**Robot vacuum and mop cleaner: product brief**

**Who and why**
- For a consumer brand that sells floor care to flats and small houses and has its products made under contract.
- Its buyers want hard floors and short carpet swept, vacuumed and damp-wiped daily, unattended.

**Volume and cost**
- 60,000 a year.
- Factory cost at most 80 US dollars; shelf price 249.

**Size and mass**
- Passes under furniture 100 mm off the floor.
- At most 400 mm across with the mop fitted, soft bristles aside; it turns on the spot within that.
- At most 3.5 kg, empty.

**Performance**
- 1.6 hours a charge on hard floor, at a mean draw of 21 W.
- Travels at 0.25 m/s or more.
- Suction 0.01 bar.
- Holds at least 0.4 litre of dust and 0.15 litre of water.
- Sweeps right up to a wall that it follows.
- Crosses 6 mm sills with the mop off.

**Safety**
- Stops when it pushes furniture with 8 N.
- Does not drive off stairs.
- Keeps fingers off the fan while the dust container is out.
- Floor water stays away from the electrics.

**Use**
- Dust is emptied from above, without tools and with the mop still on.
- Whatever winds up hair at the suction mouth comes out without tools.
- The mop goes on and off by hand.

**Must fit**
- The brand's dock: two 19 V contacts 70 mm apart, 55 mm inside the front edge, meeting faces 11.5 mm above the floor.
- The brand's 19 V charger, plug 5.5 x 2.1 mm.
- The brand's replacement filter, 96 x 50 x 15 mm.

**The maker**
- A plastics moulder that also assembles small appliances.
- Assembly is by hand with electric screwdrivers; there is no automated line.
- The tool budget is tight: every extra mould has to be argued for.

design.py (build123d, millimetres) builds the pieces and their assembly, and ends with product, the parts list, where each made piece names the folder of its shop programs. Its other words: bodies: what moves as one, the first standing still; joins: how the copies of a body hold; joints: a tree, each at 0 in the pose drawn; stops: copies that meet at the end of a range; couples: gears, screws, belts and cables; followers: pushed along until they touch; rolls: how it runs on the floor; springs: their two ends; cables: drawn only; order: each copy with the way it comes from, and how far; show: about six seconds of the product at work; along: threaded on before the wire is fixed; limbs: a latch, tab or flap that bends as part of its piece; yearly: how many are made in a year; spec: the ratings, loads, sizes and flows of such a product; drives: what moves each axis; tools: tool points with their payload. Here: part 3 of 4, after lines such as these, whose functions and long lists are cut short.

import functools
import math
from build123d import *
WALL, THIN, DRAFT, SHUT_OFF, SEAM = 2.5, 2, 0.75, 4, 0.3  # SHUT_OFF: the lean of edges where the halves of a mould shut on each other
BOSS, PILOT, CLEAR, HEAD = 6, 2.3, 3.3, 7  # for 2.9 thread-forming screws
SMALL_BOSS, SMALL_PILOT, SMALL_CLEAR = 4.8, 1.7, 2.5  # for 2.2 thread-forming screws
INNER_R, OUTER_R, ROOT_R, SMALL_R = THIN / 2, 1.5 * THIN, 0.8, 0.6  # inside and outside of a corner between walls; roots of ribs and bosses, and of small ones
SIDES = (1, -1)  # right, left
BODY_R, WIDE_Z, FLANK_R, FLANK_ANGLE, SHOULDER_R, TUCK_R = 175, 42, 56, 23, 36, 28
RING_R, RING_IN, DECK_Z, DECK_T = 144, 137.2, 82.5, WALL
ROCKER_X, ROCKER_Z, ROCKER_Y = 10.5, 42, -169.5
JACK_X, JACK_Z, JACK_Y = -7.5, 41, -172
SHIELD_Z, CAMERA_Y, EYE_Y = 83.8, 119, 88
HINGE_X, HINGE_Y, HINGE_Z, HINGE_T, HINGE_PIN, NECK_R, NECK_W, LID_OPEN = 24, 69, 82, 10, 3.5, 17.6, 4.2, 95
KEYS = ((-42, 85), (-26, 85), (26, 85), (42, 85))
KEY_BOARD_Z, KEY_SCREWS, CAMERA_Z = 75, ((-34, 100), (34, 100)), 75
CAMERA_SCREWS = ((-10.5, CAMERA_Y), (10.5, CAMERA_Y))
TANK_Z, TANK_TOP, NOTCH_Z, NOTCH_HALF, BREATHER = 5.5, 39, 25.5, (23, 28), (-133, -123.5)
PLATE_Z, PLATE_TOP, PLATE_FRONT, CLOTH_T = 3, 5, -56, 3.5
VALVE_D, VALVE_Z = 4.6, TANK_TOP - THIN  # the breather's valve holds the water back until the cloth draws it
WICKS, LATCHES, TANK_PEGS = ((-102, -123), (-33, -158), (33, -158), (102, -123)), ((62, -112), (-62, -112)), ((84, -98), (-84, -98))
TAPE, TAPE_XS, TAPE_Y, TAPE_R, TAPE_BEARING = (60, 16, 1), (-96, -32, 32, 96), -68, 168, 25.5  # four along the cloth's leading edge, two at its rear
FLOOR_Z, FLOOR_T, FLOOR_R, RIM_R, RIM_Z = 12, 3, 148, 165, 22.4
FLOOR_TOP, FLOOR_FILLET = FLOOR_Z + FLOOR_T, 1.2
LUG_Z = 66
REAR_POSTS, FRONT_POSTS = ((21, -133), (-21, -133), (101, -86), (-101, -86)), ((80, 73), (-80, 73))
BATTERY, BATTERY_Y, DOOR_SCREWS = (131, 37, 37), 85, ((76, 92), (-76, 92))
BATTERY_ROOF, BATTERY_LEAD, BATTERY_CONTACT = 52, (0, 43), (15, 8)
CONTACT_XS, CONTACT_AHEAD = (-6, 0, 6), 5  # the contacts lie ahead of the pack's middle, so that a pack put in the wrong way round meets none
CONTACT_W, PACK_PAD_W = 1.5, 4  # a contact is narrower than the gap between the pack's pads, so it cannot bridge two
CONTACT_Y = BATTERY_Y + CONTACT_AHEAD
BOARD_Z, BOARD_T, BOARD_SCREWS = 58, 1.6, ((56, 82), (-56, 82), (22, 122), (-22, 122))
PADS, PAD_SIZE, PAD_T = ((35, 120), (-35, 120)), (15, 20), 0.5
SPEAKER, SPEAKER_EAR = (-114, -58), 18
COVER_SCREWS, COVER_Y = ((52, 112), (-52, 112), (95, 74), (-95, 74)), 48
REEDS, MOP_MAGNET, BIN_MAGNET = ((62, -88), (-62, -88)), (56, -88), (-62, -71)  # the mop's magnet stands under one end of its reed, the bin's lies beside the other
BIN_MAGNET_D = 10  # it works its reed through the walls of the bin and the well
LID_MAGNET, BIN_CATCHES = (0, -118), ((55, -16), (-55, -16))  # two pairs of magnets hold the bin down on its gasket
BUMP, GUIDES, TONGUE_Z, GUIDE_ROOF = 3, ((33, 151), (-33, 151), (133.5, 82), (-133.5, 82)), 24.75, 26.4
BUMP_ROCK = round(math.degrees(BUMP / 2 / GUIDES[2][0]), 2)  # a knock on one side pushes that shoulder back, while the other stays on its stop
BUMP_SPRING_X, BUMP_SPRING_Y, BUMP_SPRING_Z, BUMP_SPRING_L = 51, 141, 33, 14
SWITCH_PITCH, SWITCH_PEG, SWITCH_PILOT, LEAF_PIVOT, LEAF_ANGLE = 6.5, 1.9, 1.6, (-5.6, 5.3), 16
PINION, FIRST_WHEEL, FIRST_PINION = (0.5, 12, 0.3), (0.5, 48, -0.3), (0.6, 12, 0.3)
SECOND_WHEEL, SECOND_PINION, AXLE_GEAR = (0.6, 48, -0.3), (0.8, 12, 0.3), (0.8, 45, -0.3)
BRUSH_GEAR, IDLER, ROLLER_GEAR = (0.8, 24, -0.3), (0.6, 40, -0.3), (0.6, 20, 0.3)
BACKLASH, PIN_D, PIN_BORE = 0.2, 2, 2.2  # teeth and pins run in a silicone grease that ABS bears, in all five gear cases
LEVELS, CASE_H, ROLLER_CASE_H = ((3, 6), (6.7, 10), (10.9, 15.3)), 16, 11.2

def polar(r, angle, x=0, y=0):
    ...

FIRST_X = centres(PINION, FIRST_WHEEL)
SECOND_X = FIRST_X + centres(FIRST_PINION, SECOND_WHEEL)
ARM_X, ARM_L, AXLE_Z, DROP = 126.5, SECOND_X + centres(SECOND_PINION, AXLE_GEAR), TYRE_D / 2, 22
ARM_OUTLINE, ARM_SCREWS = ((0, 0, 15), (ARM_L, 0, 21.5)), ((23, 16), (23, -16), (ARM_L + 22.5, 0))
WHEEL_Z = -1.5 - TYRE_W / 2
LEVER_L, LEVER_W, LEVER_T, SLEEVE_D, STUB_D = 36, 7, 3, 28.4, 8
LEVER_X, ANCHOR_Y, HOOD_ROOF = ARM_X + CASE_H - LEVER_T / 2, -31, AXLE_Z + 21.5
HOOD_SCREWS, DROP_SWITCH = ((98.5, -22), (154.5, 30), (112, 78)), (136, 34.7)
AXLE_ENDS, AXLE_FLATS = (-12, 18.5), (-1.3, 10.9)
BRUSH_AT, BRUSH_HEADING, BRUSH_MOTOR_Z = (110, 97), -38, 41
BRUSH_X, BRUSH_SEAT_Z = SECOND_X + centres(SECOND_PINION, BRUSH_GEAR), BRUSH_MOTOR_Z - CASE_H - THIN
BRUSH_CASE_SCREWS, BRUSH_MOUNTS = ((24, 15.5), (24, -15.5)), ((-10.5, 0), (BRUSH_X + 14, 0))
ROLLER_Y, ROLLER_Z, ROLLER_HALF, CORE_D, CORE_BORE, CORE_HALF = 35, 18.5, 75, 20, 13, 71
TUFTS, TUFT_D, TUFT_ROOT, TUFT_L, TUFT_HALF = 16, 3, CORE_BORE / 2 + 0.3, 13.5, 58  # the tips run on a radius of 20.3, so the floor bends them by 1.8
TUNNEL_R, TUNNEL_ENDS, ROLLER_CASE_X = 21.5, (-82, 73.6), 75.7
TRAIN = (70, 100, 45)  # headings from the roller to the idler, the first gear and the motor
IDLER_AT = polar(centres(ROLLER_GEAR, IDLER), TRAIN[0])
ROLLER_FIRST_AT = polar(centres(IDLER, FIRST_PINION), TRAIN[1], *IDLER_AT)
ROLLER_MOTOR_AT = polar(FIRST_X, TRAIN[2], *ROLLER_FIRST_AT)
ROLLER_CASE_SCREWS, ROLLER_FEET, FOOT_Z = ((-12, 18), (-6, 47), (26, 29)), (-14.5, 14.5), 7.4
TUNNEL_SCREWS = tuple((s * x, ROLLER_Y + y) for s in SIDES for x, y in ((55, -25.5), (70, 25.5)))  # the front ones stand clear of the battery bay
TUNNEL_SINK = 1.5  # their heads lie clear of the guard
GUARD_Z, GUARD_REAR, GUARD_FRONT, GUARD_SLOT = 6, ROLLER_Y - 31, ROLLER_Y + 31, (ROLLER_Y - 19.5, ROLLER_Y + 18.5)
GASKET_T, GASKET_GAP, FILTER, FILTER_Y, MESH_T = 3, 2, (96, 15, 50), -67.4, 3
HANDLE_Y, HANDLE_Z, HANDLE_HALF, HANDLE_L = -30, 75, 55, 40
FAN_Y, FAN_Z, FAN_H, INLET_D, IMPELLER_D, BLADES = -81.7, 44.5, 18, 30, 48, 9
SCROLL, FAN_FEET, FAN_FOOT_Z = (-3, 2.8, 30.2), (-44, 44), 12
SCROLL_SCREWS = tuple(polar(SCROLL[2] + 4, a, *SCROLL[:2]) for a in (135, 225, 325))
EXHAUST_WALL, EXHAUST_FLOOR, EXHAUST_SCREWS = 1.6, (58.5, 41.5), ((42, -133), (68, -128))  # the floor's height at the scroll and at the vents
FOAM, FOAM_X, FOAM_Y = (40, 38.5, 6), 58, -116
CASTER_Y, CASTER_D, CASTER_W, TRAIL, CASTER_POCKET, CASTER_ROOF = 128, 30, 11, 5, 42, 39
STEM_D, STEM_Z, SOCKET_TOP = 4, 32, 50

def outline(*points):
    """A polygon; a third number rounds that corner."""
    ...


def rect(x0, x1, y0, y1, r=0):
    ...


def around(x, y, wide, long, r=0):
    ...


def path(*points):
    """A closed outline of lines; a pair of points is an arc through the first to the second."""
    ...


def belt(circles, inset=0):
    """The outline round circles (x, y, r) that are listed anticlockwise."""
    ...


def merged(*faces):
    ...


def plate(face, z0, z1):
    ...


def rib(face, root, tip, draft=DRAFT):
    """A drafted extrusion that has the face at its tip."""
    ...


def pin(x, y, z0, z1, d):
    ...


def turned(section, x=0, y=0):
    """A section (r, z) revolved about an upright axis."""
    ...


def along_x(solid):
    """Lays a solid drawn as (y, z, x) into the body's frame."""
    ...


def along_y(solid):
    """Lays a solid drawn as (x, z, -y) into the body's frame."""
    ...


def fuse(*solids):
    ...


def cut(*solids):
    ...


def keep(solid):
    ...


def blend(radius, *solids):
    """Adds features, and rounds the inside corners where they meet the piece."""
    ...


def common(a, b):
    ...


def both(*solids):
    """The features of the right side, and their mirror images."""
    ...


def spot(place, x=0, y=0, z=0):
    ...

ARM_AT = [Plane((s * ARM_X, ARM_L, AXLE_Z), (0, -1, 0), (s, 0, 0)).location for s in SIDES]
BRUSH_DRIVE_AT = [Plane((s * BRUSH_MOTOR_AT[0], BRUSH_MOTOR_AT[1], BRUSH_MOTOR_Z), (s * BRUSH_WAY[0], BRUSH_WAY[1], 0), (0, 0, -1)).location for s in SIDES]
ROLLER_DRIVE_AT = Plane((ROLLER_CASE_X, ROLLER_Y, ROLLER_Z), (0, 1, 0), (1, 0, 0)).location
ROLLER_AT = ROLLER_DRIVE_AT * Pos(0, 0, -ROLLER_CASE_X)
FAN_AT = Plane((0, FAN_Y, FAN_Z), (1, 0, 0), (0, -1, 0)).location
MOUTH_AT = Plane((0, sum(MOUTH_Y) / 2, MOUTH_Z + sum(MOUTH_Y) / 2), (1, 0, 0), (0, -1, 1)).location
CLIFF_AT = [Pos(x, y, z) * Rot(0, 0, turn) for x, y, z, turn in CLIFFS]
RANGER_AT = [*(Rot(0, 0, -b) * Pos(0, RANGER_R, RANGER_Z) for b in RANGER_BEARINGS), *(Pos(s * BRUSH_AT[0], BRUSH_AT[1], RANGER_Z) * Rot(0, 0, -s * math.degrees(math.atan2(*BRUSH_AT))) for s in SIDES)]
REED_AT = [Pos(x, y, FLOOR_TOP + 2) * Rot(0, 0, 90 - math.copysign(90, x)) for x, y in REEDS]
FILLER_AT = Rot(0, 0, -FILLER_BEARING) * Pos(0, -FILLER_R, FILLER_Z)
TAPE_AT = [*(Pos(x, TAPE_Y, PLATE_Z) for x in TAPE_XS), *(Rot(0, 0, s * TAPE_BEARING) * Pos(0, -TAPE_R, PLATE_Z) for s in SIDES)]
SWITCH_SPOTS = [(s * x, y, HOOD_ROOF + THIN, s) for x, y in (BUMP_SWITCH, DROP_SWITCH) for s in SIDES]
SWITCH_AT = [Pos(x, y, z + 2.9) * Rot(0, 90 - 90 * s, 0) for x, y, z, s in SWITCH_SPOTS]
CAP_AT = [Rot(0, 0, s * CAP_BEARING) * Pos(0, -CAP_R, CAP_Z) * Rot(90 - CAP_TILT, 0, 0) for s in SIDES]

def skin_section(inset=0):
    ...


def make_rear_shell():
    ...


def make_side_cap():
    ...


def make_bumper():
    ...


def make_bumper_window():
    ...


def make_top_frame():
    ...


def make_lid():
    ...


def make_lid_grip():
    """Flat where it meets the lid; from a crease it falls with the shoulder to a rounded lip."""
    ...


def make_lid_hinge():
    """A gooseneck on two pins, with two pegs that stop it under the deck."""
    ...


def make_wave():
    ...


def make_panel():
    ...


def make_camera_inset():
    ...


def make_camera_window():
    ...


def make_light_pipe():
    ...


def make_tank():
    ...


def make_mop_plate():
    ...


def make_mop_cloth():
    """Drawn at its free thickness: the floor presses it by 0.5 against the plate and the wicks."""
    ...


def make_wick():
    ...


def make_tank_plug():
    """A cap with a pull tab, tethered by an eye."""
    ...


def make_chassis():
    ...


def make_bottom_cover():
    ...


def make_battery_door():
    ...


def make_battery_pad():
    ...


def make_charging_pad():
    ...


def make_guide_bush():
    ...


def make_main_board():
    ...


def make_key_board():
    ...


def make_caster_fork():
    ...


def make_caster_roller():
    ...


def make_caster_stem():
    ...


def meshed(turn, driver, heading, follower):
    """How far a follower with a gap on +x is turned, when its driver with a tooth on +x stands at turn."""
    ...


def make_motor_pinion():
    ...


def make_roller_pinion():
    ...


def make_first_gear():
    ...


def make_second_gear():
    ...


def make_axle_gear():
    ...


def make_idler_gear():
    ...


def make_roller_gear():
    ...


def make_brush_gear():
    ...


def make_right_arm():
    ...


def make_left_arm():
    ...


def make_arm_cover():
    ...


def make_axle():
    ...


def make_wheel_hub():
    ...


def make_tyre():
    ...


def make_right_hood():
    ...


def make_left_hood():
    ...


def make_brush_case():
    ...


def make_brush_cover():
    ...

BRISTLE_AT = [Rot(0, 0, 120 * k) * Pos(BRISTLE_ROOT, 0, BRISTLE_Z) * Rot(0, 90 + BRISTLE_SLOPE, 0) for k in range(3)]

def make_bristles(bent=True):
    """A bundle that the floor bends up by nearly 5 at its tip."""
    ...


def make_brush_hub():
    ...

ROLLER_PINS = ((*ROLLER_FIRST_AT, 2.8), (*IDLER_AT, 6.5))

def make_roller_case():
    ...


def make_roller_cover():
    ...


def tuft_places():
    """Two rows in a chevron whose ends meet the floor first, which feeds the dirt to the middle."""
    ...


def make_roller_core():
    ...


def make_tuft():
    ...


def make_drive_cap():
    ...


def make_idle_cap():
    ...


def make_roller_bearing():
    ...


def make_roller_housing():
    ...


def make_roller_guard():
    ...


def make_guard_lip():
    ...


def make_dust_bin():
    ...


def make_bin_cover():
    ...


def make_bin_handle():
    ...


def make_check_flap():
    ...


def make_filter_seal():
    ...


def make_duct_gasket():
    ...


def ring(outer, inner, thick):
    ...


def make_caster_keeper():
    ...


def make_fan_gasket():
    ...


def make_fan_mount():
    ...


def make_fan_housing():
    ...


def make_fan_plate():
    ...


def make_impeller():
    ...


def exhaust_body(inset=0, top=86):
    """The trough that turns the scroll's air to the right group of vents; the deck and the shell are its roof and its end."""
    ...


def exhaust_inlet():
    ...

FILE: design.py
def exhaust_room():
    """The room under the deck and the shell; it is nowhere steeper than a mould can shut."""
    low, deck, step = EXHAUST_FLOOR[1] - EXHAUST_WALL, DECK_Z - DECK_T - SEAM, RING_R + SEAM
    knee, lean = polar(FLANK_R - WALL - SEAM, 3 * SHUT_OFF, BODY_R - FLANK_R, WIDE_Z), math.tan(math.radians(SHUT_OFF + 0.5))
    foot = outline((0, low - 5), (knee[0] + (knee[1] - low + 5) * lean, low - 5), knee, (0, knee[1]))
    upper = skin_section(WALL + SEAM).cut(rect(-1, 200, 0, knee[1]), outline((-1, deck), (step, deck), (step + 10 * lean, deck + 10), (-1, deck + 10))).faces()[0]
    return turned(merged(foot, upper))


def make_exhaust_duct():
    floor = EXHAUST_FLOOR[1]
    with BuildPart() as duct:
        add(exhaust_body())
        cut(exhaust_body(EXHAUST_WALL))
        # the frame that the foam lies on
        y = FOAM_Y - FOAM[2]
        frame = rib(rect(20, 100, y - 1.5, y - 0.3), floor - 1, 86, 0.5).cut(rib(around(FOAM_X, y, FOAM[0] - 7, 8), 90, floor + 3))
        blend(SMALL_R, common(frame, exhaust_body(0.5)))
        keep(exhaust_room())
        cut(exhaust_inlet(), *(pin(x, y, floor - 3, floor + 1, CLEAR + 0.3) for x, y in EXHAUST_SCREWS))
    return duct.part


def make_exhaust_foam():
    with BuildPart() as foam:
        extrude(around(0, 0, *FOAM[:2], 1), FOAM[2], dir=(0, 0, 1))
    return foam.part


def screw(d, length, head, high, point):
    with BuildPart() as part:
        add(turned(outline((0, -length), (d / 2 - point / 2, -length), (d / 2, point - length), (d / 2, 0), (head / 2, 0), (head / 2, high * 0.55), (head * 0.33, high), (0, high))))
        with BuildSketch(Plane.XY.offset(high)):
            Rectangle(d, d / 4)
            Rectangle(d / 4, d)
        extrude(amount=-high / 2, mode=Mode.SUBTRACT)
    return part.part


def tapping(d, length):
    return screw(d, length, 1.9 * d, 0.83 * d, 0.8 * d)


def dowel(d, length):
    with BuildPart() as part:
        Cylinder(d / 2, length, align=(Align.CENTER, Align.CENTER, Align.MIN))
        chamfer(part.edges().filter_by(GeomType.CIRCLE), d / 10)
    return part.part


def motor_case(d, length, boss_d, shaft, holes, screw_d, tail=None):
    """A can motor with its face on z = 0, the can below; tail: (d, length) of the encoder or the rear bearing."""
    with BuildPart() as case:
        Cylinder(d / 2, length, align=(Align.CENTER, Align.CENTER, Align.MAX))
        chamfer(case.edges().filter_by(GeomType.CIRCLE), 0.5)
        fuse(pin(0, 0, 0, 1.6, boss_d), pin(0, 0, -length - tail[1], -length, tail[0]))
        cut(pin(0, 0, 2 - length, 2, shaft + 0.04), *(pin(0, s * holes / 2, -4, 0, screw_d) for s in SIDES))
    return case.part


def motor_shaft(d, length, out):
    with BuildPart() as shaft:
        add(turned(outline((0, 2.05 - length), (d / 2, 2.05 - length), (d / 2, out - 0.2), (d / 2 - 0.2, out), (0, out))))
        cut(plate(rect(-2, 2, d / 2 - 0.3, 2), 2.4, out))
    return shaft.part


def tapped(holes, d, pitch):
    return [{"male": False, "d": d, "pitch": pitch, "from": [0, s * holes / 2, 0], "to": [0, s * holes / 2, -4]} for s in SIDES]


def make_battery():
    with BuildPart() as pack:
        Box(*BATTERY)
        fillet(pack.edges().filter_by(Axis.X), 9)
        # the seams round its three contact pads
        with BuildSketch(Plane.XY.offset(BATTERY[2] / 2)):
            with Locations(*((x, CONTACT_AHEAD) for x in CONTACT_XS)):
                Rectangle(PACK_PAD_W + 0.4, 7)
                Rectangle(PACK_PAD_W, 6.6, mode=Mode.SUBTRACT)
        extrude(amount=-0.2, mode=Mode.SUBTRACT)
    return pack.part


def make_battery_contact():
    wide, long = BATTERY_CONTACT
    with BuildPart() as connector:
        extrude(around(0, 0, wide, long), 5.2, dir=(0, 0, 1))
        barb = outline((wide / 2 - 0.1, 2.25), (wide / 2 + 0.7, 2.25), (wide / 2 - 0.1, 5))
        fuse(plate(around(0, 0, wide + 3, long + 3), -0.8, 0), *both(along_y(plate(barb, -2, 2))), *(plate(around(x, 0, CONTACT_W, 5), -1.5, -0.8) for x in CONTACT_XS))  # the contacts as the pack presses them
    return connector.part


def make_filter():
    wide, deep, high = FILTER
    with BuildPart() as element:
        Box(wide, deep, high)
        fillet(element.edges().filter_by(Axis.Y), 1)
        with BuildSketch(Plane.XY.offset(2 - high / 2)):
            for s in SIDES:
                add([outline((x - 2, s * deep / 2), (x + 2, s * deep / 2), (x, s * (3 - deep / 2))) for x in range(-39 + 3 * (s < 0), 40, 6)])
        extrude(amount=high - 4, dir=(0, 0, 1), mode=Mode.SUBTRACT)
    return element.part


def make_mesh():
    wide, _, high = FILTER
    with BuildPart() as screen:
        Box(wide, MESH_T, high)
        fillet(screen.edges(), 1)
        cut(*(along_y(plate(around(x, 0, 26, high - 10, 2), s * 0.2, s * MESH_T)) for x in (-30, 0, 30) for s in SIDES))
    return screen.part


def make_reed_sensor():
    with BuildPart() as sensor:
        extrude(around(0, 0, 15, 5, 1), 6.6, dir=(0, 0, 1))
        fuse(plate(rect(6, 13.5, -2.5, 2.5, 1), 5, 6.6))
        cut(pin(11, 0, 4, 8, SMALL_CLEAR))
    return sensor.part


def make_magnet(d=6):
    with BuildPart() as magnet:
        Cylinder(d / 2, 3, align=(Align.CENTER, Align.CENTER, Align.MIN))
    return magnet.part


def make_cliff_sensor():
    with BuildPart() as sensor:
        extrude(around(0, 0, 14, 7, 1), 9.6, dir=(0, 0, 1))
        fuse(plate(rect(6, 13.5, -2.5, 2.5, 1), 8, 9.6))
        cut(pin(11, 0, 7, 11, SMALL_CLEAR), *(pin(x, 0, 0, 1.5, 4) for x in (-3.2, 3.2)))
    return sensor.part


def make_obstacle_sensor():
    with BuildPart() as sensor:
        extrude(rect(-6, 6, 9, 17, 1).moved(Pos(0, 0, -3.5)), 7, dir=(0, 0, 1))
        fuse(plate(rect(-2.5, 2.5, -2.5, 10, 1), 0, 1.6))
        cut(pin(0, 0, -1, 3, SMALL_CLEAR), *(along_y(pin(x, 0, -15.5, -17, 4)) for x in (-2.8, 2.8)))
    return sensor.part


def make_switch_case():
    with BuildPart() as case:
        extrude(rect(-6.4, 6.4, -1.5, 5).moved(Pos(0, 0, -2.9)), 5.8, dir=(0, 0, 1))
        cut(*(pin(s * SWITCH_PITCH / 2, 0, -4, 4, 2.12) for s in SIDES))
    return case.part


def make_switch_leaf():
    with BuildPart() as leaf:
        with BuildSketch(Plane.XY.offset(-1.8)):
            with Locations(Pos(*LEAF_PIVOT) * Rot(0, 0, LEAF_ANGLE)):
                Circle(0.3)
                add(rect(0, 12.8, -0.15, 0.15))
        extrude(amount=3.6)
    return leaf.part


def make_rocker_case():
    with BuildPart() as case:
        extrude(around(0, 0, 10.6, 15, 0.6), 1.5, dir=(0, 0, 1))
        fuse(plate(around(0, 0, 8.8, 13.4), -10, 0), *(plate(around(0, y, 2.8, 0.5), -15, -10) for y in (-3, 3)),
             *(along_x(plate(outline((s * 6.6, -1.55), (s * 7.3, -1.55), (s * 6.6, -6)), -2, 2)) for s in SIDES))
        cut(plate(around(0, 0, 7.2, 11.2), -2, 2))
    return case.part


def make_rocker():
    with BuildPart() as rocker:
        add(along_x(plate(path((-5.5, -2), (5.5, -2), (5.5, 2), ((0, 2.4), (-5.5, 4.4))), -3.5, 3.5)))
    return rocker.part


def make_charging_socket():
    with BuildPart() as socket:
        extrude(around(0, 0, 9, 10.6, 1), 14, dir=(0, 0, -1))
        fuse(plate(rect(-11.5, -4, -2.5, 2.5, 1), -9.5, -8))
        cut(turned(rect(1, 3.15, -9, 1)), pin(0, 0, -1, 1, 3), pin(-9, 0, -10, -7, SMALL_CLEAR))  # takes a 5.5 x 2.1 plug
    return socket.part


def make_camera():
    with BuildPart() as camera:
        extrude(around(0, 0, 27, 20, 2), BOARD_T, dir=(0, 0, 1))
        fuse(plate(around(0, 0, 9, 9), BOARD_T, 5), pin(0, 0, 5, 8.3, 7.4), plate(around(0, 0, 12, 12), -1.5, 0))
        cut(*(pin(x, 0, -1, 3, SMALL_CLEAR) for x, _ in CAMERA_SCREWS))
    return camera.part


def make_speaker():
    with BuildPart() as speaker:
        fuse(pin(0, 0, -3, 1.5, 28), pin(0, 0, 1.5, 5, 15), plate(belt(((-SPEAKER_EAR, 0, 3), (SPEAKER_EAR, 0, 3))), 0, 1.5))
        cut(turned(outline((0, -3), (12, -3), (5, -0.5), (0, -0.5))), *(pin(s * SPEAKER_EAR, 0, -1, 3, SMALL_CLEAR) for s in SIDES))
    return speaker.part


def make_speaker_membrane():
    """Keeps floor water out of the sound holes; it sticks to the floor round them."""
    with BuildPart() as membrane:
        Cylinder(11.5, 0.3, align=(Align.CENTER, Align.CENTER, Align.MIN))
    return membrane.part


def make_duckbill():
    """Its flange lies under z = 0, and its bill points down."""
    with BuildPart() as valve:
        fuse(pin(0, 0, -3, 0, VALVE_D), common(pin(0, 0, -8, -3, 3.6), along_x(plate(outline((-1.8, -3), (-0.3, -8), (0.3, -8), (1.8, -3)), -2, 2))))
        cut(pin(0, 0, -3, 0, 2.4))
    return valve.part


def block(wide, long, high):
    with BuildPart() as part:
        Box(wide, long, high, align=(Align.CENTER, Align.CENTER, Align.MIN))
    return part.part


# Coil springs as (wire, outside diameter, active coils, free length, fitted length)
WHEEL_SPRING = (0.7, 6.5, 62, 54, ARM_L - ANCHOR_Y - 5)  # its hooks reach 5 further, round the eye and the anchor screw
WHEEL_SPRING_TENSION = 2  # newtons of initial tension, wound into its close coils
BUMPER_SPRING = (0.45, 6, 8, 19, BUMP_SPRING_L)


def make_wheel_spring():
    return ring(WHEEL_SPRING[1], WHEEL_SPRING[1] - 2 * WHEEL_SPRING[0], WHEEL_SPRING[4])


def make_bumper_spring():
    return ring(BUMPER_SPRING[1], BUMPER_SPRING[1] - 2 * BUMPER_SPRING[0], BUMPER_SPRING[4])


# Places that the assembly and the product share
UNDER = Rot(180, 0, 0)
IDLER_TURN = meshed(0, ROLLER_GEAR, TRAIN[0], IDLER)
ROLLER_FIRST_TURN = meshed(IDLER_TURN + 180 / IDLER[1], IDLER, TRAIN[1], FIRST_PINION) + 180 / FIRST_PINION[1]
ROLLER_PINION_TURN = meshed(ROLLER_FIRST_TURN + 180 / FIRST_WHEEL[1], FIRST_WHEEL, TRAIN[2], PINION) + 180 / PINION[1]
ROLLER_MOTOR = ROLLER_DRIVE_AT * Pos(*ROLLER_MOTOR_AT)
FAN_MOTOR = FAN_AT * Pos(0, 0, FAN_H + WALL + 0.5) * Rot(0, 180, 90)
BRUSH_HUB_AT = [Pos(s * BRUSH_AT[0], BRUSH_AT[1]) * Rot(0, 0, 90 + s * (BRUSH_HEADING + 30)) for s in SIDES]
FLAP_AT = MOUTH_AT * Pos(0, 0, GASKET_GAP + THIN)
MAGNET_AT = [Pos(*MOP_MAGNET, FLOOR_Z - 3.5), Pos(*LID_MAGNET, DECK_Z - 3.1),
             *(Pos(x, y, z) for z in (FLOOR_TOP + 0.4, FLOOR_Z) for x, y in BIN_CATCHES)]
BIN_MAGNET_AT = Pos(*BIN_MAGNET, FLOOR_TOP + BIN_MAGNET_D / 2 + 0.3) * Rot(0, 90, 0) * Pos(0, 0, -1.5)
ROCKER_AT = Pos(ROCKER_X, ROCKER_Y, ROCKER_Z) * Rot(90, 0, 0)
JACK_AT = Pos(JACK_X, JACK_Y, JACK_Z) * Rot(90, 0, 0)


if __name__ == "__main__":
    big, small = tapping(2.9, 9.5), tapping(2.2, 6.5)
    m3, m25 = screw(3, 5, 5.6, 2.4, 0.36), screw(2.5, 5, 5, 2.1, 0.3)
    motor_pinion, first_gear, second_gear, gear_pin = make_motor_pinion(), make_first_gear(), make_second_gear(), dowel(PIN_D, 16)
    drives = ARM_AT + BRUSH_DRIVE_AT
    one = functools.cache(lambda make, *sizes: make(*sizes))
    assembly = Compound(children=[
        Location() * make_chassis(),  # Chassis-1
        Location() * make_rear_shell(),  # Rear shell-1
        Location() * make_top_frame(),  # Top frame-1
        *[at * one(make_side_cap) for at in CAP_AT],  # Side cap
        *[Pos(x, y, LUG_Z - THIN) * UNDER * one(tapping, 2.9, 13) for x, y in REAR_POSTS + FRONT_POSTS],  # Body screw
        ROCKER_AT * make_rocker_case(),  # Main switch-1
        ROCKER_AT * make_rocker(),  # Main switch rocker-1
        JACK_AT * make_charging_socket(),  # Charging socket-1
        JACK_AT * Pos(-9, 0, -9.5) * UNDER * small,  # Socket screw-1
        Location() * make_lid(),  # Lid-1
        Location() * make_lid_grip(),  # Lid grip-1
        *[Pos(s * HINGE_X, HINGE_Y, HINGE_Z) * Plane.YZ.location * one(make_lid_hinge) for s in SIDES],  # Lid hinge
        Location() * make_wave(),  # Wave strip-1
        Location() * make_panel(),  # Control panel-1
        Location() * make_camera_inset(),  # Camera inset-1
        Pos(0, CAMERA_Y, SHIELD_Z) * make_camera_window(),  # Camera window-1
        Pos(0, EYE_Y, SHIELD_Z) * make_light_pipe(),  # Light pipe-1
        Pos(0, CAMERA_Y, CAMERA_Z) * make_camera(),  # Camera-1
        Pos(0, 0, KEY_BOARD_Z) * make_key_board(),  # Key board-1
        *[Pos(x, y, KEY_BOARD_Z + BOARD_T) * one(block, 8, 8, 9) for x, y in KEYS],  # Touch pad
        *[Pos(x, y, KEY_BOARD_Z) * UNDER * small for x, y in KEY_SCREWS + CAMERA_SCREWS],  # Top screw
        Location() * make_bumper(),  # Bumper-1
        Location() * make_bumper_window(),  # Bumper window-1
        *[Pos(x, y, GUIDE_ROOF) * one(make_guide_bush) for x, y in GUIDES],  # Guide bush
        *[Pos(x, y, GUIDE_ROOF - 4.9) * UNDER * one(tapping, 2.9, 13) for x, y in GUIDES],  # Guide screw
        *[Pos(s * BUMP_SPRING_X, BUMP_SPRING_Y, BUMP_SPRING_Z) * Rot(-90, 0, 0) * one(make_bumper_spring) for s in SIDES],  # Bumper spring
        *[at * one(make_switch_case) for at in SWITCH_AT],  # Microswitch
        *[at * one(make_switch_leaf) for at in SWITCH_AT],  # Microswitch leaf
        *[Pos(x - s * SWITCH_PITCH / 2, y, z + 5.8) * one(tapping, 2, 10) for x, y, z, s in SWITCH_SPOTS],  # Switch screw
        *[at * one(make_cliff_sensor) for at in CLIFF_AT],  # Cliff sensor
        *[at * Pos(11, 0, 9.6) * small for at in CLIFF_AT],  # Cliff screw
        *[at * one(make_obstacle_sensor) for at in RANGER_AT],  # Obstacle sensor
        *[at * Pos(0, 0, 1.6) * small for at in RANGER_AT],  # Sensor screw
        *[at * one(make_reed_sensor) for at in REED_AT],  # Reed sensor
        *[at * Pos(11, 0, 6.6) * small for at in REED_AT],  # Reed screw
        *[at * one(make_magnet) for at in MAGNET_AT],  # Magnet
        BIN_MAGNET_AT * make_magnet(BIN_MAGNET_D),  # Bin magnet-1
        Pos(*LID_MAGNET, DECK_Z + 0.1) * ring(9, 4.3, 0.8),  # Lid keeper-1
        Pos(*SPEAKER, FLOOR_TOP) * make_speaker_membrane(),  # Speaker membrane-1
        Pos(*SPEAKER, FLOOR_TOP + 4) * make_speaker(),  # Speaker-1
        *[Pos(SPEAKER[0] + s * SPEAKER_EAR, SPEAKER[1], FLOOR_TOP + 5.5) * small for s in SIDES],  # Speaker screw
        Pos(0, 0, BOARD_Z) * make_main_board(),  # Main board-1
        *[Pos(x, y, BOARD_Z + BOARD_T) * small for x, y in BOARD_SCREWS],  # Board screw
        Pos(0, BATTERY_Y, FLOOR_Z + 1.5 + BATTERY[2] / 2) * make_battery(),  # Battery-1
        Pos(BATTERY_LEAD[0], CONTACT_Y, BATTERY_ROOF) * make_battery_contact(),  # Battery connector-1
        *[Pos(x, BATTERY_Y, BATTERY_ROOF - 2) * one(make_battery_pad) for x in (-42, 42)],  # Battery pad
        Location() * make_bottom_cover(),  # Bottom cover-1
        *[Pos(x, y, FLOOR_Z - THIN) * UNDER * big for x, y in COVER_SCREWS],  # Cover screw
        Location() * make_battery_door(),  # Battery door-1
        *[Pos(x, y, FLOOR_Z - THIN) * UNDER * big for x, y in DOOR_SCREWS],  # Door screw
        *[Pos(x, y, FLOOR_Z - PAD_T) * one(make_charging_pad) for x, y in PADS],  # Charging pad
        Pos(0, CASTER_Y) * make_caster_fork(),  # Caster fork-1
        Pos(0, CASTER_Y, STEM_Z) * make_caster_stem(),  # Caster stem-1
        Pos(0, CASTER_Y, CASTER_ROOF - 0.8) * ring(9, 4.3, 0.8),  # Caster washer-1
        Pos(0, CASTER_Y, SOCKET_TOP) * make_caster_keeper(),  # Caster keeper-1

        Pos(0, CASTER_Y - TRAIL, CASTER_D / 2) * Rot(0, 90, 0) * make_caster_roller(),  # Caster roller-1
        Pos(-8, CASTER_Y - TRAIL, CASTER_D / 2) * Rot(0, 90, 0) * dowel(3, 16),  # Caster axle-1
        ARM_AT[0] * make_right_arm(),  # Right arm-1
        ARM_AT[1] * make_left_arm(),  # Left arm-1
        *[at * one(make_arm_cover) for at in ARM_AT],  # Arm cover
        *[at * Pos(x, y, CASE_H + THIN) * small for at in ARM_AT for x, y in ARM_SCREWS],  # Arm screw
        *[at * one(motor_case, 24.4, 30.8, 6.4, 2, 17, 3, (22, 4.5)) for at in ARM_AT],  # Wheel motor
        *[at * one(motor_shaft, 2, 30.8, 7) for at in ARM_AT],  # Wheel motor shaft
        *[at * Pos(0, s * 8.5, THIN) * m3 for at in ARM_AT for s in SIDES],  # Wheel motor screw
        *[at * motor_pinion for at in drives],  # Motor pinion
        *[at * Pos(FIRST_X, 0) * first_gear for at in drives],  # First gear
        ROLLER_DRIVE_AT * Pos(*ROLLER_FIRST_AT) * Rot(0, 0, ROLLER_FIRST_TURN) * first_gear,  # First gear-5
        *[at * Pos(SECOND_X, 0) * second_gear for at in drives],  # Second gear
        *[at * Pos(x, 0, 1) * gear_pin for at in drives for x in (FIRST_X, SECOND_X)],  # Gear pin
        *[at * Pos(ARM_L, 0) * one(make_axle_gear) for at in ARM_AT],  # Axle gear
        *[at * Pos(ARM_L, 0) * one(make_axle) for at in ARM_AT],  # Axle
        *[at * Pos(ARM_L, 0, 0.5) * one(ring, 10, 6.01, 10) for at in ARM_AT],  # Axle bush
        *[at * Pos(ARM_L, 0, CASE_H - 0.2) * one(ring, 7, 4.01, 3) for at in ARM_AT],  # Outer bush
        *[at * Pos(ARM_L, 0, WHEEL_Z) * one(make_wheel_hub) for at in ARM_AT],  # Wheel hub
        *[at * Pos(ARM_L, 0, WHEEL_Z) * Rot(0, 0, 10) * one(make_tyre) for at in ARM_AT],  # Tyre
        *[at * Pos(ARM_L, 0, AXLE_ENDS[0] - WALL) * UNDER * one(screw, 3, 8, 5.6, 2.4, 0.36) for at in ARM_AT],  # Wheel screw
        Location() * make_right_hood(),  # Right wheel housing-1
        Location() * make_left_hood(),  # Left wheel housing-1
        *[Pos(s * x, y, AXLE_Z + WALL) * big for s in SIDES for x, y in HOOD_SCREWS],  # Housing screw
        *[Pos(s * LEVER_X, ANCHOR_Y, AXLE_Z + LEVER_L + 3.6) * one(tapping, 2.9, 13) for s in SIDES],  # Anchor screw
        *[Pos(s * LEVER_X, ARM_L - 3.5, AXLE_Z + LEVER_L) * Rot(90, 0, 0) * one(make_wheel_spring) for s in SIDES],  # Wheel spring
        *[at * one(make_brush_case) for at in BRUSH_DRIVE_AT],  # Side gear case
        *[at * one(make_brush_cover) for at in BRUSH_DRIVE_AT],  # Side gear cover
        *[at * Pos(x, y, CASE_H + THIN) * small for at in BRUSH_DRIVE_AT for x, y in BRUSH_CASE_SCREWS],  # Side case screw
        *[at * Pos(x, y, CASE_H + 2 * THIN) * one(tapping, 2.9, 13) for at in BRUSH_DRIVE_AT for x, y in BRUSH_MOUNTS],  # Side mount screw
        *[at * one(motor_case, 32, 19.5, 6.4, 2, 17, 2.5, (8, 1.5)) for at in BRUSH_DRIVE_AT],  # Side brush motor
        *[at * one(motor_shaft, 2, 19.5, 7) for at in BRUSH_DRIVE_AT],  # Side brush motor shaft
        *[at * Pos(0, s * 8.5, THIN) * m25 for at in BRUSH_DRIVE_AT for s in SIDES],  # Side motor screw
        *[at * Pos(BRUSH_X, 0) * one(make_brush_gear) for at in BRUSH_DRIVE_AT],  # Side brush gear
        *[at * Pos(BRUSH_X, 0, CASE_H - 0.5) * one(ring, 11, 8.02, 12) for at in BRUSH_DRIVE_AT],  # Side brush bush
        *[at * one(make_brush_hub) for at in BRUSH_HUB_AT],  # Side brush hub
        *[hub * at * one(make_bristles) for hub in BRUSH_HUB_AT for at in BRISTLE_AT],  # Side bristles
        *[at * Pos(0, 0, 4.5) * UNDER * small for at in BRUSH_HUB_AT],  # Side brush screw
        Location() * make_roller_housing(),  # Roller housing-1
        *[Pos(x, y, FLOOR_Z + TUNNEL_SINK) * UNDER * big for x, y in TUNNEL_SCREWS],  # Tunnel screw
        ROLLER_DRIVE_AT * make_roller_case(),  # Roller gear case-1
        ROLLER_DRIVE_AT * make_roller_cover(),  # Roller gear cover-1
        *[ROLLER_DRIVE_AT * Pos(x, y, ROLLER_CASE_H + THIN) * small for x, y in ROLLER_CASE_SCREWS],  # Roller case screw
        *[Pos(ROLLER_CASE_X + FOOT_Z, ROLLER_Y + y, FLOOR_Z) * UNDER * big for y in ROLLER_FEET],  # Roller mount screw
        ROLLER_MOTOR * Rot(0, 0, TRAIN[2]) * motor_case(27.7, 38, 10, 2.3, 16, 2.5, (10, 3)),  # Roller motor-1
        ROLLER_MOTOR * Rot(0, 0, ROLLER_PINION_TURN) * motor_shaft(2.3, 38, 7),  # Roller motor shaft-1
        *[ROLLER_MOTOR * Rot(0, 0, TRAIN[2]) * Pos(0, s * 8, THIN) * m25 for s in SIDES],  # Roller motor screw
        ROLLER_MOTOR * Rot(0, 0, ROLLER_PINION_TURN) * make_roller_pinion(),  # Roller pinion-1
        ROLLER_DRIVE_AT * Pos(*IDLER_AT) * Rot(0, 0, IDLER_TURN) * make_idler_gear(),  # Idler gear-1
        *[ROLLER_DRIVE_AT * Pos(x, y, 1) * one(dowel, PIN_D, 12) for x, y, _ in ROLLER_PINS],  # Roller gear pin
        ROLLER_DRIVE_AT * make_roller_gear(),  # Roller gear-1
        ROLLER_DRIVE_AT * Pos(0, 0, 0.5) * ring(11, 8.02, 6),  # Roller bush-1
        ROLLER_AT * make_roller_core(),  # Roller core-1
        *[ROLLER_AT * at * one(make_tuft) for at in tuft_places()],  # Roller tuft
        ROLLER_AT * make_drive_cap(),  # Roller drive cap-1
        ROLLER_AT * UNDER * make_idle_cap(),  # Roller idle cap-1
        ROLLER_AT * UNDER * Pos(0, 0, ROLLER_HALF - 8) * dowel(3, 20),  # Roller pin-1
        ROLLER_AT * Pos(0, 0, -ROLLER_HALF - 0.5) * Rot(0, 180, 0) * make_roller_bearing(),  # Roller bearing-1
        Location() * make_roller_guard(),  # Roller guard-1
        Pos(0, GUARD_SLOT[0] + 1, 0) * Rot(90, 0, 0) * make_guard_lip(),  # Guard lip-1
        Location() * make_dust_bin(),  # Dust bin-1
        Location() * make_bin_cover(),  # Bin cover-1
        Pos(0, HANDLE_Y, HANDLE_Z) * make_bin_handle(),  # Bin handle-1
        *[Pos(s * (HANDLE_HALF - 5), HANDLE_Y, HANDLE_Z) * Rot(0, s * 90, 0) * one(dowel, PIN_D, 8) for s in SIDES],  # Handle pin
        Pos(0, FILTER_Y, FLOOR_TOP + THIN + FILTER[2] / 2) * make_filter(),  # Filter-1
        Pos(0, FILTER_Y + (FILTER[1] + MESH_T) / 2, FLOOR_TOP + THIN + FILTER[2] / 2) * make_mesh(),  # Mesh filter-1
        Pos(0, FILTER_Y - FILTER[1] / 2, FLOOR_TOP + THIN + FILTER[2] / 2) * Rot(90, 0, 0) * make_filter_seal(),  # Filter seal-1
        FLAP_AT * make_check_flap(),  # Check flap-1
        MOUTH_AT * Pos(0, 0, GASKET_GAP - GASKET_T) * make_duct_gasket(),  # Duct gasket-1
        FAN_AT * Pos(0, 0, -GASKET_T) * make_fan_gasket(),  # Fan gasket-1
        FAN_AT * make_fan_housing(),  # Fan housing-1
        FAN_AT * make_fan_plate(),  # Fan plate-1
        *[FAN_AT * Pos(x, y, FAN_H + WALL + 0.5) * one(tapping, 2.2, 9.5) for x, y in SCROLL_SCREWS],  # Fan case screw
        FAN_MOTOR * motor_case(28, 26, 10, 2.3, 19, 2.5, (10, 2)),  # Fan motor-1
        FAN_AT * Pos(0, 0, FAN_H + WALL + 0.5) * Rot(0, 180, 0) * motor_shaft(2.3, 26, 13),  # Fan motor shaft-1
        *[FAN_AT * Pos(s * 9.5, 0, FAN_H + 1.2) * UNDER * m25 for s in SIDES],  # Fan motor screw
        FAN_AT * make_impeller(),  # Impeller-1
        FAN_AT * Pos(0, 0, FAN_H + 18) * make_fan_mount(),  # Fan mount-1
        *[Pos(x, FAN_Y - FAN_FOOT_Z, FAN_Z + 1.25) * big for x in FAN_FEET],  # Fan screw
        Location() * make_exhaust_duct(),  # Exhaust duct-1
        Pos(FOAM_X, FOAM_Y, EXHAUST_FLOOR[1] + FOAM[1] / 2) * Rot(90, 0, 0) * make_exhaust_foam(),  # Exhaust foam-1
        *[Pos(x, y, EXHAUST_FLOOR[1]) * big for x, y in EXHAUST_SCREWS],  # Duct screw
        Location() * make_tank(),  # Water tank-1
        Location() * make_mop_plate(),  # Mop plate-1
        FILLER_AT * make_tank_plug(),  # Tank plug-1
        Pos(*BREATHER, VALVE_Z) * make_duckbill(),  # Breather valve-1
        *[Pos(x, y, PLATE_Z) * one(make_wick) for x, y in WICKS],  # Wick
        *[at * Pos(0, 0, TAPE[2]) * one(block, *TAPE) for at in TAPE_AT],  # Hook tape
        *[at * one(block, *TAPE) for at in TAPE_AT],  # Loop tape
        Location() * make_mop_cloth(),  # Mop cloth-1
    ])


def made(material, finish, *names, **words):
    return {n: {"folder": n.lower().replace(" ", "_"), "material": material, "finish": finish, **words} for n in names}


def bought(what, *names, **words):
    return {n: {"bought": what, **words} for n in names}


def motor(name, what, grams, threads, shaft=1):
    return {name: {"bought": what, "material": "steel", "finish": "zinc steel", "grams": grams - shaft, "threads": threads}, name + " shaft": {"bought": what, "material": "steel", "finish": "steel", "grams": shaft}}


def n(name, *numbers):
    return [f"{name}-{k}" for k in numbers or (1,)]


def nth(name, count, k=0):
    """The k-th set of so many copies."""
    return n(name, *range(k * count + 1, (k + 1) * count + 1))


def put(copies, way=None, travel=None):
    return {"put": copies if isinstance(copies, list) else [copies], **({"from": [round(v, 4) for v in way], "travel": travel} if way else {})}


def group(name, *steps):
    return {"group": name, "steps": list(steps)}


def hinge(name, on, at, axis, **words):
    return {"name": name, "type": "hinge", "on": on, "moves": name, "at": list(at), "axis": list(axis), **words}


def gearing(follows, drive, follower, driver, between):
    return {"follows": follows, "drive": drive, "ratio": -driver[1] / follower[1], "between": between}


def way_of(place):
    return tuple(b - a for a, b in zip(spot(place), spot(place, 0, 0, 1)))


UP, DOWN, RIGHT, LEFT, AHEAD, BACK = (0, 0, 1), (0, 0, -1), (1, 0, 0), (-1, 0, 0), (0, 1, 0), (0, -1, 0)
GREY, RED, BLACK, SILVER = "#5f615f plastic", "#8c2f2c paint", "#1d1d1f plastic", "#e4e6e6 paint"
SWITCH = "subminiature microswitch with leaf, 30 V 0.1 A"
PIECES = {
    **made("PC-ABS", BLACK, "Chassis", "Bottom cover"),
    **made("PC-ABS", GREY, "Rear shell", "Bumper"),
    **made("PC-ABS", RED, "Top frame", "Lid"),
    **made("ABS", BLACK, "Battery door", "Right wheel housing", "Left wheel housing", "Roller housing", "Roller guard", "Roller gear case", "Side gear case", "Side gear cover",
           "Fan housing", "Fan plate", "Exhaust duct", "Mop plate"),
    **made("PC", BLACK, "Lid hinge"),
    **made("ABS", GREY, "Side cap", "Wheel hub", "Bin handle", "Bin cover", "Roller core", "Roller drive cap", "Roller idle cap"),
    **made("ABS", SILVER, "Lid grip", "Wave strip"),
    **made("ABS", "#35363a plastic", "Water tank"),
    **made("ABS", "clear", "Dust bin"),
    **made("PC", "#4a4d4d plastic", "Control panel", "Camera inset"),
    **made("PC", "#151215 plastic", "Bumper window"),
    **made("PC", "clear", "Camera window", "Light pipe"),
    **made("PA6-GF30", BLACK, "Right arm", "Left arm", "Arm cover", "Roller gear cover", "Impeller"),
    **made("acetal (POM)", "white plastic", "First gear", "Axle gear", "Side brush gear", "Roller gear", "Guide bush", "Roller bearing", "Caster roller"),
    **made("acetal (POM)", BLACK, "Caster fork"),
    **made("PA6", "#e6dcc0 plastic", "Motor pinion", "Roller pinion", "Second gear", "Idler gear"),
    **made("TPE", "black rubber", "Tyre", "Side brush hub"),
    **made("silicone", "grey rubber", "Tank plug"),
    **made("rubber EPDM", "black rubber", "Guard lip", "Fan mount", "Check flap", "Caster keeper"),
    **made("foam", "black foam", "Duct gasket", "Fan gasket", "Filter seal", "Exhaust foam", "Battery pad"),
    **made("felt", "white felt", "Wick"),
    **made("fabric", "#55585c fabric", "Mop cloth"),
    **made("stainless steel 303", "stainless steel", "Axle", threads=[{"male": False, "d": 3, "pitch": 0.5, "from": [0, 0, AXLE_ENDS[0]], "to": [0, 0, AXLE_ENDS[0] + 7]}]),
    **made("cold-heading steel C10C", "zinc steel", "Caster stem"),
    **made("brass C260", "nickel", "Charging pad"),
    **made("spring steel", "steel", "Wheel spring", "Bumper spring"),
    **made("FR4", "green", "Main board", "Key board"),
    **motor("Wheel motor", "RK-370 brushed DC motor 12 V 3 W, 4700 rpm, with Hall encoder and suppression capacitors", 58, tapped(17, 3, 0.5)),
    **motor("Side brush motor", "RF-500 brushed DC motor 12 V 1 W, 5100 rpm, with suppression capacitors", 45, tapped(17, 2.5, 0.45), 0.6),
    **motor("Roller motor", "RS-385 brushed DC motor 12 V 10 W, 8000 rpm, with suppression capacitors", 78, tapped(16, 2.5, 0.45)),
    **motor("Fan motor", "brushless DC motor 28 x 26, 12 V 22 W, 16000 rpm, ball bearings, built-in driver with Hall speed signal", 70, tapped(19, 2.5, 0.45)),
    **bought("LiFePO4 battery pack 4S2P 18650, 12.8 V 2.8 Ah, with protection board, thermistor and three contact pads", "Battery", finish="blue plastic", grams=345),
    **bought("snap-in battery connector, three spring contacts, 30 V 5 A", "Battery connector", finish=BLACK, material="PA6", grams=1.5),
    **bought("pleated HEPA filter element 96 x 50 x 15", "Filter", finish="white paper", material="paper", grams=14),
    **bought("washable nylon mesh filter in a frame 96 x 50 x 3", "Mesh filter", finish="grey plastic", material="PP", grams=5),
    **bought("reed sensor with fixing ear, 30 V 0.1 A", "Reed sensor", finish=BLACK, grams=1), **bought("MAGNET 6x3", "Magnet"), **bought("MAGNET 10x3", "Bin magnet"),
    **bought("infrared reflective cliff sensor module 3.3 V", "Cliff sensor", finish=BLACK, grams=2),
    **bought("infrared obstacle and dock beacon sensor module 3.3 V", "Obstacle sensor", finish=BLACK, grams=2),
    **bought("ceiling camera module with navigation processor, 5 V 0.8 W, serial port", "Camera", finish=BLACK, grams=5),
    **bought("speaker 28 mm, 32 ohm 0.5 W", "Speaker", finish=BLACK, grams=9),
    **bought("waterproof acoustic membrane 23 x 0.3 with adhesive ring", "Speaker membrane", finish=BLACK, grams=0.1),
    **bought(SWITCH, "Microswitch", finish=BLACK, grams=1),
    **bought(SWITCH, "Microswitch leaf", finish="stainless steel", material="stainless spring steel 301", grams=0.1),
    **bought("KCD11 snap-in rocker switch, 6 A", "Main switch", finish=BLACK, material="PA6", grams=2),
    **bought("KCD11 snap-in rocker switch, 6 A", "Main switch rocker", finish="#d8344c plastic", grams=0.5),
    **bought("DC socket 5.5 x 2.1 with fixing ear, 24 V 2 A", "Charging socket", finish=BLACK, grams=2),
    **bought("conductive foam pad 8 x 8 x 9, self-adhesive", "Touch pad", finish="grey foam", material="foam", grams=0.1),
    **bought("nylon bristle bundle 2.2 x 55", "Side bristles", finish=BLACK, material="PA6", grams=0.2, flexible=True),
    **bought("nylon bristle tuft 3 x 13.5, with wire anchor", "Roller tuft", finish="#b03030 plastic", material="PA6", grams=0.1),  # the anchor, which is driven in with the tuft, isn't drawn
    **bought("hook and loop tape 16 x 60, 2 thick when closed", "Hook tape", "Loop tape", finish="black fabric", material="fabric", grams=0.3),
    **bought("silicone duckbill valve 4.6 x 8, opens at 0.5 kPa", "Breather valve", finish="grey rubber", material="silicone", grams=0.1),
    **bought("sintered bronze bush 6 x 10 x 10", "Axle bush", finish="bronze", material="sintered bronze", grams=3.5),
    **bought("sintered bronze bush 4 x 7 x 3", "Outer bush", finish="bronze", material="sintered bronze", grams=0.5),
    **bought("sintered bronze bush 8 x 11 x 12", "Side brush bush", finish="bronze", material="sintered bronze", grams=3.6),
    **bought("sintered bronze bush 8 x 11 x 6", "Roller bush", finish="bronze", material="sintered bronze", grams=1.8),
    **bought("TAPPING 2.9x13", "Body screw", "Guide screw", "Anchor screw", "Side mount screw"),
    **bought("TAPPING 2.9x9.5", "Door screw", "Cover screw", "Housing screw", "Tunnel screw", "Roller mount screw", "Fan screw", "Duct screw"),
    **bought("TAPPING 2.2x9.5", "Fan case screw"), **bought("TAPPING 2x10", "Switch screw"),
    **bought("TAPPING 2.2x6.5", "Board screw", "Socket screw", "Top screw", "Cliff screw", "Reed screw", "Sensor screw", "Speaker screw", "Arm screw", "Side case screw", "Side brush screw", "Roller case screw"),
    **bought("ISO7045 M3x5", "Wheel motor screw"), **bought("ISO7045 M3x8", "Wheel screw"), **bought("ISO7045 M2.5x5", "Side motor screw", "Roller motor screw", "Fan motor screw"),  # all with a nylon locking patch
    **bought("ISO2338 2x16", "Gear pin"), **bought("ISO2338 2x12", "Roller gear pin"), **bought("ISO2338 3x20", "Roller pin"),
    **bought("grooved pin ISO 8745, 2 x 8", "Handle pin", finish="steel", material="steel", grams=0.2),  # the grooves aren't drawn
    **bought("centre-grooved pin ISO 8742, 3 x 16", "Caster axle", finish="steel", material="steel", grams=0.9),  # the grooves aren't drawn
    **bought("ISO7089 M4", "Caster washer", "Lid keeper"),
}
BODIES = {
    "body": ["Chassis-1"],
    "bumper": ["Bumper-1", "Bumper window-1"],
    "lid": ["Lid-1", "Lid grip-1", "Lid keeper-1", *n("Lid hinge", 1, 2)],
    "bin": ["Dust bin-1", "Bin cover-1", "Filter-1", "Mesh filter-1", "Check flap-1", "Duct gasket-1", "Filter seal-1", "Bin magnet-1", *n("Magnet", 3, 4)],
    "bin handle": ["Bin handle-1", *n("Handle pin", 1, 2)],
    "caster swivel": ["Caster fork-1", "Caster stem-1", "Caster washer-1"],
    "caster roller": ["Caster roller-1", "Caster axle-1"],
    "roller": ["Roller gear-1", "Roller core-1", "Roller drive cap-1", "Roller idle cap-1", "Roller pin-1", *nth("Roller tuft", 2 * TUFTS)],
    "roller idler": ["Idler gear-1"], "roller first gear": ["First gear-5"], "roller rotor": ["Roller motor shaft-1", "Roller pinion-1"],
    "fan": ["Fan motor shaft-1", "Impeller-1"],
}
JOINTS = [
    # the bumper slides back and rocks about its nose; it rocks furthest at half its stroke, with one shoulder on each stop
    {"name": "bumper", "type": "turn-slide", "on": "body", "moves": "bumper", "at": [0, GUIDES[0][1], TONGUE_Z], "axis": BACK, "about": DOWN,
     "range": {"slide": [0, BUMP], "turn": [-BUMP_ROCK, BUMP_ROCK]}, "after": {"bumper.slide": BUMP / 2}},
    # a magnet holds the lid shut and two pairs hold the bin down; the open lid leans on its pegs
    hinge("lid", "body", (0, HINGE_Y, HINGE_Z), LEFT, range=[0, LID_OPEN], holds_by="hand"),
    {"name": "bin", "type": "slide", "on": "body", "moves": "bin", "at": [0, HANDLE_Y, FLOOR_TOP], "axis": UP, "range": [0, 80], "comes_out": True, "holds_by": "hand", "after": {"lid": LID_OPEN}},
    hinge("bin handle", "bin", (0, HANDLE_Y, HANDLE_Z), LEFT, range=[0, 180], holds_by="hand", after={"lid": LID_OPEN}),
    hinge("caster swivel", "body", (0, CASTER_Y, CASTER_ROOF + 5), UP),
    hinge("caster roller", "caster swivel", (0, CASTER_Y - TRAIL, CASTER_D / 2), RIGHT),
    hinge("roller", "body", spot(ROLLER_DRIVE_AT), LEFT),
    hinge("roller idler", "body", spot(ROLLER_DRIVE_AT, *IDLER_AT, 8), LEFT),
    hinge("roller first gear", "body", spot(ROLLER_DRIVE_AT, *ROLLER_FIRST_AT, 6), LEFT),
    hinge("roller rotor", "body", spot(ROLLER_MOTOR), LEFT),
    hinge("fan", "body", spot(FAN_MOTOR), AHEAD),
]
COUPLES = [
    gearing("roller idler", "roller", IDLER, ROLLER_GEAR, ["Idler gear-1", "Roller gear-1"]),
    gearing("roller first gear", "roller idler", FIRST_PINION, IDLER, ["First gear-5", "Idler gear-1"]),
    gearing("roller rotor", "roller first gear", PINION, FIRST_WHEEL, ["Roller pinion-1", "First gear-5"]),
]
DRIVES = [
    {"joint": "roller", "by": ["Roller motor-1", "Roller motor shaft-1"], "rated": 0.05, "peak": 0.2, "speed": 7200},
    {"joint": "fan", "by": ["Fan motor-1", "Fan motor shaft-1"], "rated": 0.007, "peak": 0.02, "speed": 84000},  # as on hard floor; on carpet it runs at 16,000 rpm
]
JOINS = [
    ["Main switch-1", "Rear shell-1", "snap"], ["Lid grip-1", "Lid-1", "glue"], ["Wave strip-1", "Top frame-1", "glue"], ["Control panel-1", "Top frame-1", "glue"],
    ["Camera inset-1", "Control panel-1", "glue"], ["Camera window-1", "Control panel-1", "glue"], ["Light pipe-1", "Control panel-1", "glue"], ["Bumper window-1", "Bumper-1", "glue"],
    *([pad, "Key board-1", "glue"] for pad in nth("Touch pad", len(KEYS))),
    ["Caster stem-1", "Caster fork-1", "press"], ["Caster axle-1", "Caster roller-1", "press"], ["Caster keeper-1", "Chassis-1", "glue"],
    ["Roller pinion-1", "Roller motor shaft-1", "press"], ["Roller bush-1", "Roller gear case-1", "press"], ["Roller pin-1", "Roller idle cap-1", "press"],
    ["Roller drive cap-1", "Roller core-1", "glue"], ["Roller idle cap-1", "Roller core-1", "glue"], *([tuft, "Roller core-1", "press"] for tuft in nth("Roller tuft", 2 * TUFTS)),
    ["Guard lip-1", "Roller guard-1", "glue"], ["Roller guard-1", "Chassis-1", "snap"], ["Bin cover-1", "Dust bin-1", "snap"], ["Check flap-1", "Dust bin-1", "glue"], ["Duct gasket-1", "Dust bin-1", "glue"],
    ["Fan gasket-1", "Fan housing-1", "glue"], ["Impeller-1", "Fan motor shaft-1", "glue"], ["Fan mount-1", "Fan motor-1", "press"],
    ["Magnet-1", "Mop plate-1", "glue"], ["Magnet-2", "Top frame-1", "glue"], ["Lid keeper-1", "Lid-1", "glue"], ["Filter seal-1", "Filter-1", "glue"], ["Exhaust foam-1", "Exhaust duct-1", "glue"], ["Battery connector-1", "Chassis-1", "snap"], ["Speaker membrane-1", "Chassis-1", "glue"],
    *([magnet, "Dust bin-1", "glue"] for magnet in ("Bin magnet-1", *n("Magnet", 3, 4))), *([magnet, "Chassis-1", "glue"] for magnet in n("Magnet", 5, 6)),
    ["Water tank-1", "Mop plate-1", "weld"],  # ultrasonic
    ["Mop plate-1", "Chassis-1", "snap"],  # the user pulls the mop off to fill it, and unhooks the bin's cover to empty it; neither is a joint here
    ["Tank plug-1", "Water tank-1", "press"], ["Breather valve-1", "Water tank-1", "press"], *([wick, "Mop plate-1", "press"] for wick in nth("Wick", len(WICKS))),
    *([tape, "Mop plate-1", "glue"] for tape in nth("Hook tape", len(TAPE_AT))), *([tape, "Mop cloth-1", "sew"] for tape in nth("Loop tape", len(TAPE_AT))),
]
STOPS = [
    *({"joint": "bumper.slide", "at": at, "between": ["Bumper-1", "Guide bush-3"]} for at in (0, BUMP)),
    {"joint": "lid", "at": 0, "between": ["Lid-1", "Top frame-1"]}, {"joint": "lid", "at": LID_OPEN, "between": ["Lid hinge-1", "Top frame-1"]},
    {"joint": "bin", "at": 0, "between": ["Dust bin-1", "Chassis-1"]},
    {"joint": "bin handle", "at": 0, "between": ["Bin handle-1", "Bin cover-1"]}, {"joint": "bin handle", "at": 180, "between": ["Bin handle-1", "Bin cover-1"]},
]
SPRINGS, FOLLOWERS, MODULES = [], [], []
for k, (s, side) in enumerate(zip(SIDES, ("right", "left"))):
    i, j, out, back = k + 1, k + 3, (s, 0, 0), (-s, 0, 0)
    arm, hood, drive, brush = f"{side.title()} arm-1", f"{side.title()} wheel housing-1", ARM_AT[k], BRUSH_DRIVE_AT[k]
    BODIES |= {
        f"{side} suspension": [arm, f"Arm cover-{i}", f"Wheel motor-{i}", f"Axle bush-{i}", f"Outer bush-{i}", *nth("Arm screw", 3, k), *nth("Wheel motor screw", 2, k), *nth("Gear pin", 2, k)],
        f"{side} wheel": [f"{piece}-{i}" for piece in ("Axle", "Axle gear", "Wheel hub", "Tyre", "Wheel screw")],
        f"{side} wheel second gear": [f"Second gear-{i}"], f"{side} wheel first gear": [f"First gear-{i}"], f"{side} wheel rotor": [f"Wheel motor shaft-{i}", f"Motor pinion-{i}"],
        f"{side} brush": [f"Side brush gear-{i}", f"Side brush hub-{i}", f"Side brush screw-{i}", *nth("Side bristles", 3, k)],
        f"{side} brush second gear": [f"Second gear-{j}"], f"{side} brush first gear": [f"First gear-{j}"], f"{side} brush rotor": [f"Side brush motor shaft-{i}", f"Motor pinion-{j}"],
    }
    JOINTS.append(hinge(f"{side} suspension", "body", spot(drive), RIGHT, range=[0, DROP], lifted=True, holds_by="load"))  # the robot's weight holds it on its stop against the spring
    for name, on, at, axis, x, last, gear, copy in ((f"{side} wheel", f"{side} suspension", drive, LEFT, ARM_L, AXLE_GEAR, f"Axle gear-{i}", i), (f"{side} brush", "body", brush, (0, 0, s), BRUSH_X, BRUSH_GEAR, f"Side brush gear-{i}", j)):
        JOINTS += [hinge(name, on, spot(at, x, 0, 12), axis), hinge(name + " second gear", on, spot(at, SECOND_X, 0, 10), axis), hinge(name + " first gear", on, spot(at, FIRST_X, 0, 6), axis), hinge(name + " rotor", on, spot(at), axis)]
        COUPLES += [gearing(name + " second gear", name, SECOND_PINION, last, [f"Second gear-{copy}", gear]),
                    gearing(name + " first gear", name + " second gear", FIRST_PINION, SECOND_WHEEL, [f"First gear-{copy}", f"Second gear-{copy}"]),
                    gearing(name + " rotor", name + " first gear", PINION, FIRST_WHEEL, [f"Motor pinion-{copy}", f"First gear-{copy}"])]
    DRIVES += [{"joint": f"{side} wheel", "by": [f"Wheel motor-{i}", f"Wheel motor shaft-{i}"], "rated": 0.15, "peak": 0.4, "speed": 470},
               {"joint": f"{side} brush", "by": [f"Side brush motor-{i}", f"Side brush motor shaft-{i}"], "rated": 0.03, "peak": 0.1, "speed": 960}]
    STOPS += [{"joint": f"{side} suspension", "at": at, "between": [arm, hood]} for at in (0, DROP)]
    SPRINGS += [{"copy": f"Wheel spring-{i}", "from": [f"{side} suspension", [s * LEVER_X, ARM_L - 3.5, AXLE_Z + LEVER_L]], "to": ["body", [s * LEVER_X, ARM_L - 3.5 - WHEEL_SPRING[4], AXLE_Z + LEVER_L]]},
                {"copy": f"Bumper spring-{i}", "from": ["body", [s * BUMP_SPRING_X, BUMP_SPRING_Y, BUMP_SPRING_Z]], "to": ["bumper", [s * BUMP_SPRING_X, BUMP_SPRING_Y + BUMP_SPRING_L, BUMP_SPRING_Z]]}]
    for name, copy, pusher in ((f"{side} bumper switch", i, "Bumper-1"), (f"{side} drop switch", j, arm)):
        BODIES[name] = [f"Microswitch leaf-{copy}"]
        JOINTS.append(hinge(name, "body", spot(SWITCH_AT[copy - 1], *LEAF_PIVOT), (0, 0, -s), range=[0, LEAF_ANGLE]))
        FOLLOWERS.append({"joint": name, "between": [*BODIES[name], pusher], "toward": -1})
    JOINS += [
        [f"Side cap-{i}", "Rear shell-1", "glue"], [f"Lid hinge-{i}", "Lid-1", "glue"], [f"Battery pad-{i}", "Chassis-1", "glue"], [f"Charging pad-{i}", "Chassis-1", "snap"],
        [f"Motor pinion-{i}", f"Wheel motor shaft-{i}", "press"], [f"Motor pinion-{j}", f"Side brush motor shaft-{i}", "press"], [f"Axle gear-{i}", f"Axle-{i}", "press"], [f"Tyre-{i}", f"Wheel hub-{i}", "overmould"],
        [f"Axle bush-{i}", arm, "press"], [f"Outer bush-{i}", f"Arm cover-{i}", "press"], [f"Side brush bush-{i}", f"Side gear cover-{i}", "press"],
        *([p, arm, "press"] for p in nth("Gear pin", 2, k)), *([p, f"Side gear case-{i}", "press"] for p in nth("Gear pin", 2, k + 2)), [f"Roller gear pin-{i}", "Roller gear case-1", "press"],
        *([f"Side brush hub-{i}", b, "overmould"] for b in nth("Side bristles", 3, k)), [f"Handle pin-{i}", "Bin handle-1", "press"],
    ]
    MODULES += [
        group(f"{side} wheel module", put(arm), put(f"Axle bush-{i}", out, 25), put([f"Wheel motor-{i}", f"Wheel motor shaft-{i}"], back, 40), put(nth("Wheel motor screw", 2, k), out, 25), put(f"Motor pinion-{i}", out, 25),
              put(nth("Gear pin", 2, k), out, 25), put(f"First gear-{i}", out, 25), put(f"Second gear-{i}", out, 25),
              group(f"{side} axle", put(f"Axle-{i}"), put(f"Axle gear-{i}", out, 15)), put(f"@{side} axle", out, 40),
              group(f"{side} arm cover", put(f"Arm cover-{i}"), put(f"Outer bush-{i}", back, 12)), put(f"@{side} arm cover", out, 20), put(nth("Arm screw", 3, k), out, 15),
              group(f"{side} wheel", put(f"Wheel hub-{i}"), put(f"Tyre-{i}", out, 20)), put(f"@{side} wheel", back, 45), put(f"Wheel screw-{i}", back, 30)),
        put(f"@{side} wheel module", UP, 80),
        group(f"{side} wheel housing", put(hood), *(put([f"Microswitch-{m}", f"Microswitch leaf-{m}"], UP, 20) for m in (i, j)), put(n("Switch screw", i, j), UP, 25), put(f"Anchor screw-{i}", UP, 20)),
        put(f"@{side} wheel housing", UP, 50), put(nth("Housing screw", 3, k), UP, 50), put(f"Wheel spring-{i}", UP, 20),
        group(f"{side} brush drive", put(f"Side gear case-{i}"), put([f"Side brush motor-{i}", f"Side brush motor shaft-{i}"], UP, 20), put(nth("Side motor screw", 2, k), DOWN, 25), put(f"Motor pinion-{j}", DOWN, 25),
              put(nth("Gear pin", 2, k + 2), DOWN, 25), put(f"First gear-{j}", DOWN, 25), put(f"Second gear-{j}", DOWN, 25), put(f"Side brush gear-{i}", DOWN, 20),
              group(f"{side} brush cover", put(f"Side gear cover-{i}"), put(f"Side brush bush-{i}", UP, 20)), put(f"@{side} brush cover", DOWN, 30), put(nth("Side case screw", 2, k), DOWN, 25)),
        put(f"@{side} brush drive", UP, 70), put(nth("Side mount screw", 2, k), DOWN, 35),
    ]
ORDER = [
    put("Chassis-1"), put(n("Charging pad", 1, 2), DOWN, 15), put("Battery connector-1", DOWN, 55), put(n("Magnet", 5, 6), DOWN, 10), put(nth("Cliff sensor", 3), UP, 60), put(nth("Cliff screw", 3), UP, 60), put("Speaker membrane-1", UP, 60), put("Speaker-1", UP, 60), put(n("Speaker screw", 1, 2), UP, 60),
    put(n("Reed sensor", 1, 2), UP, 60), put(n("Reed screw", 1, 2), UP, 60),
    group("caster", put("Caster fork-1"), put("Caster stem-1", DOWN, 40), put("Caster roller-1", DOWN, 25), put("Caster axle-1", LEFT, 30), put("Caster washer-1", UP, 25)),
    put("Caster keeper-1", UP, 40), put("@caster", DOWN, 50),
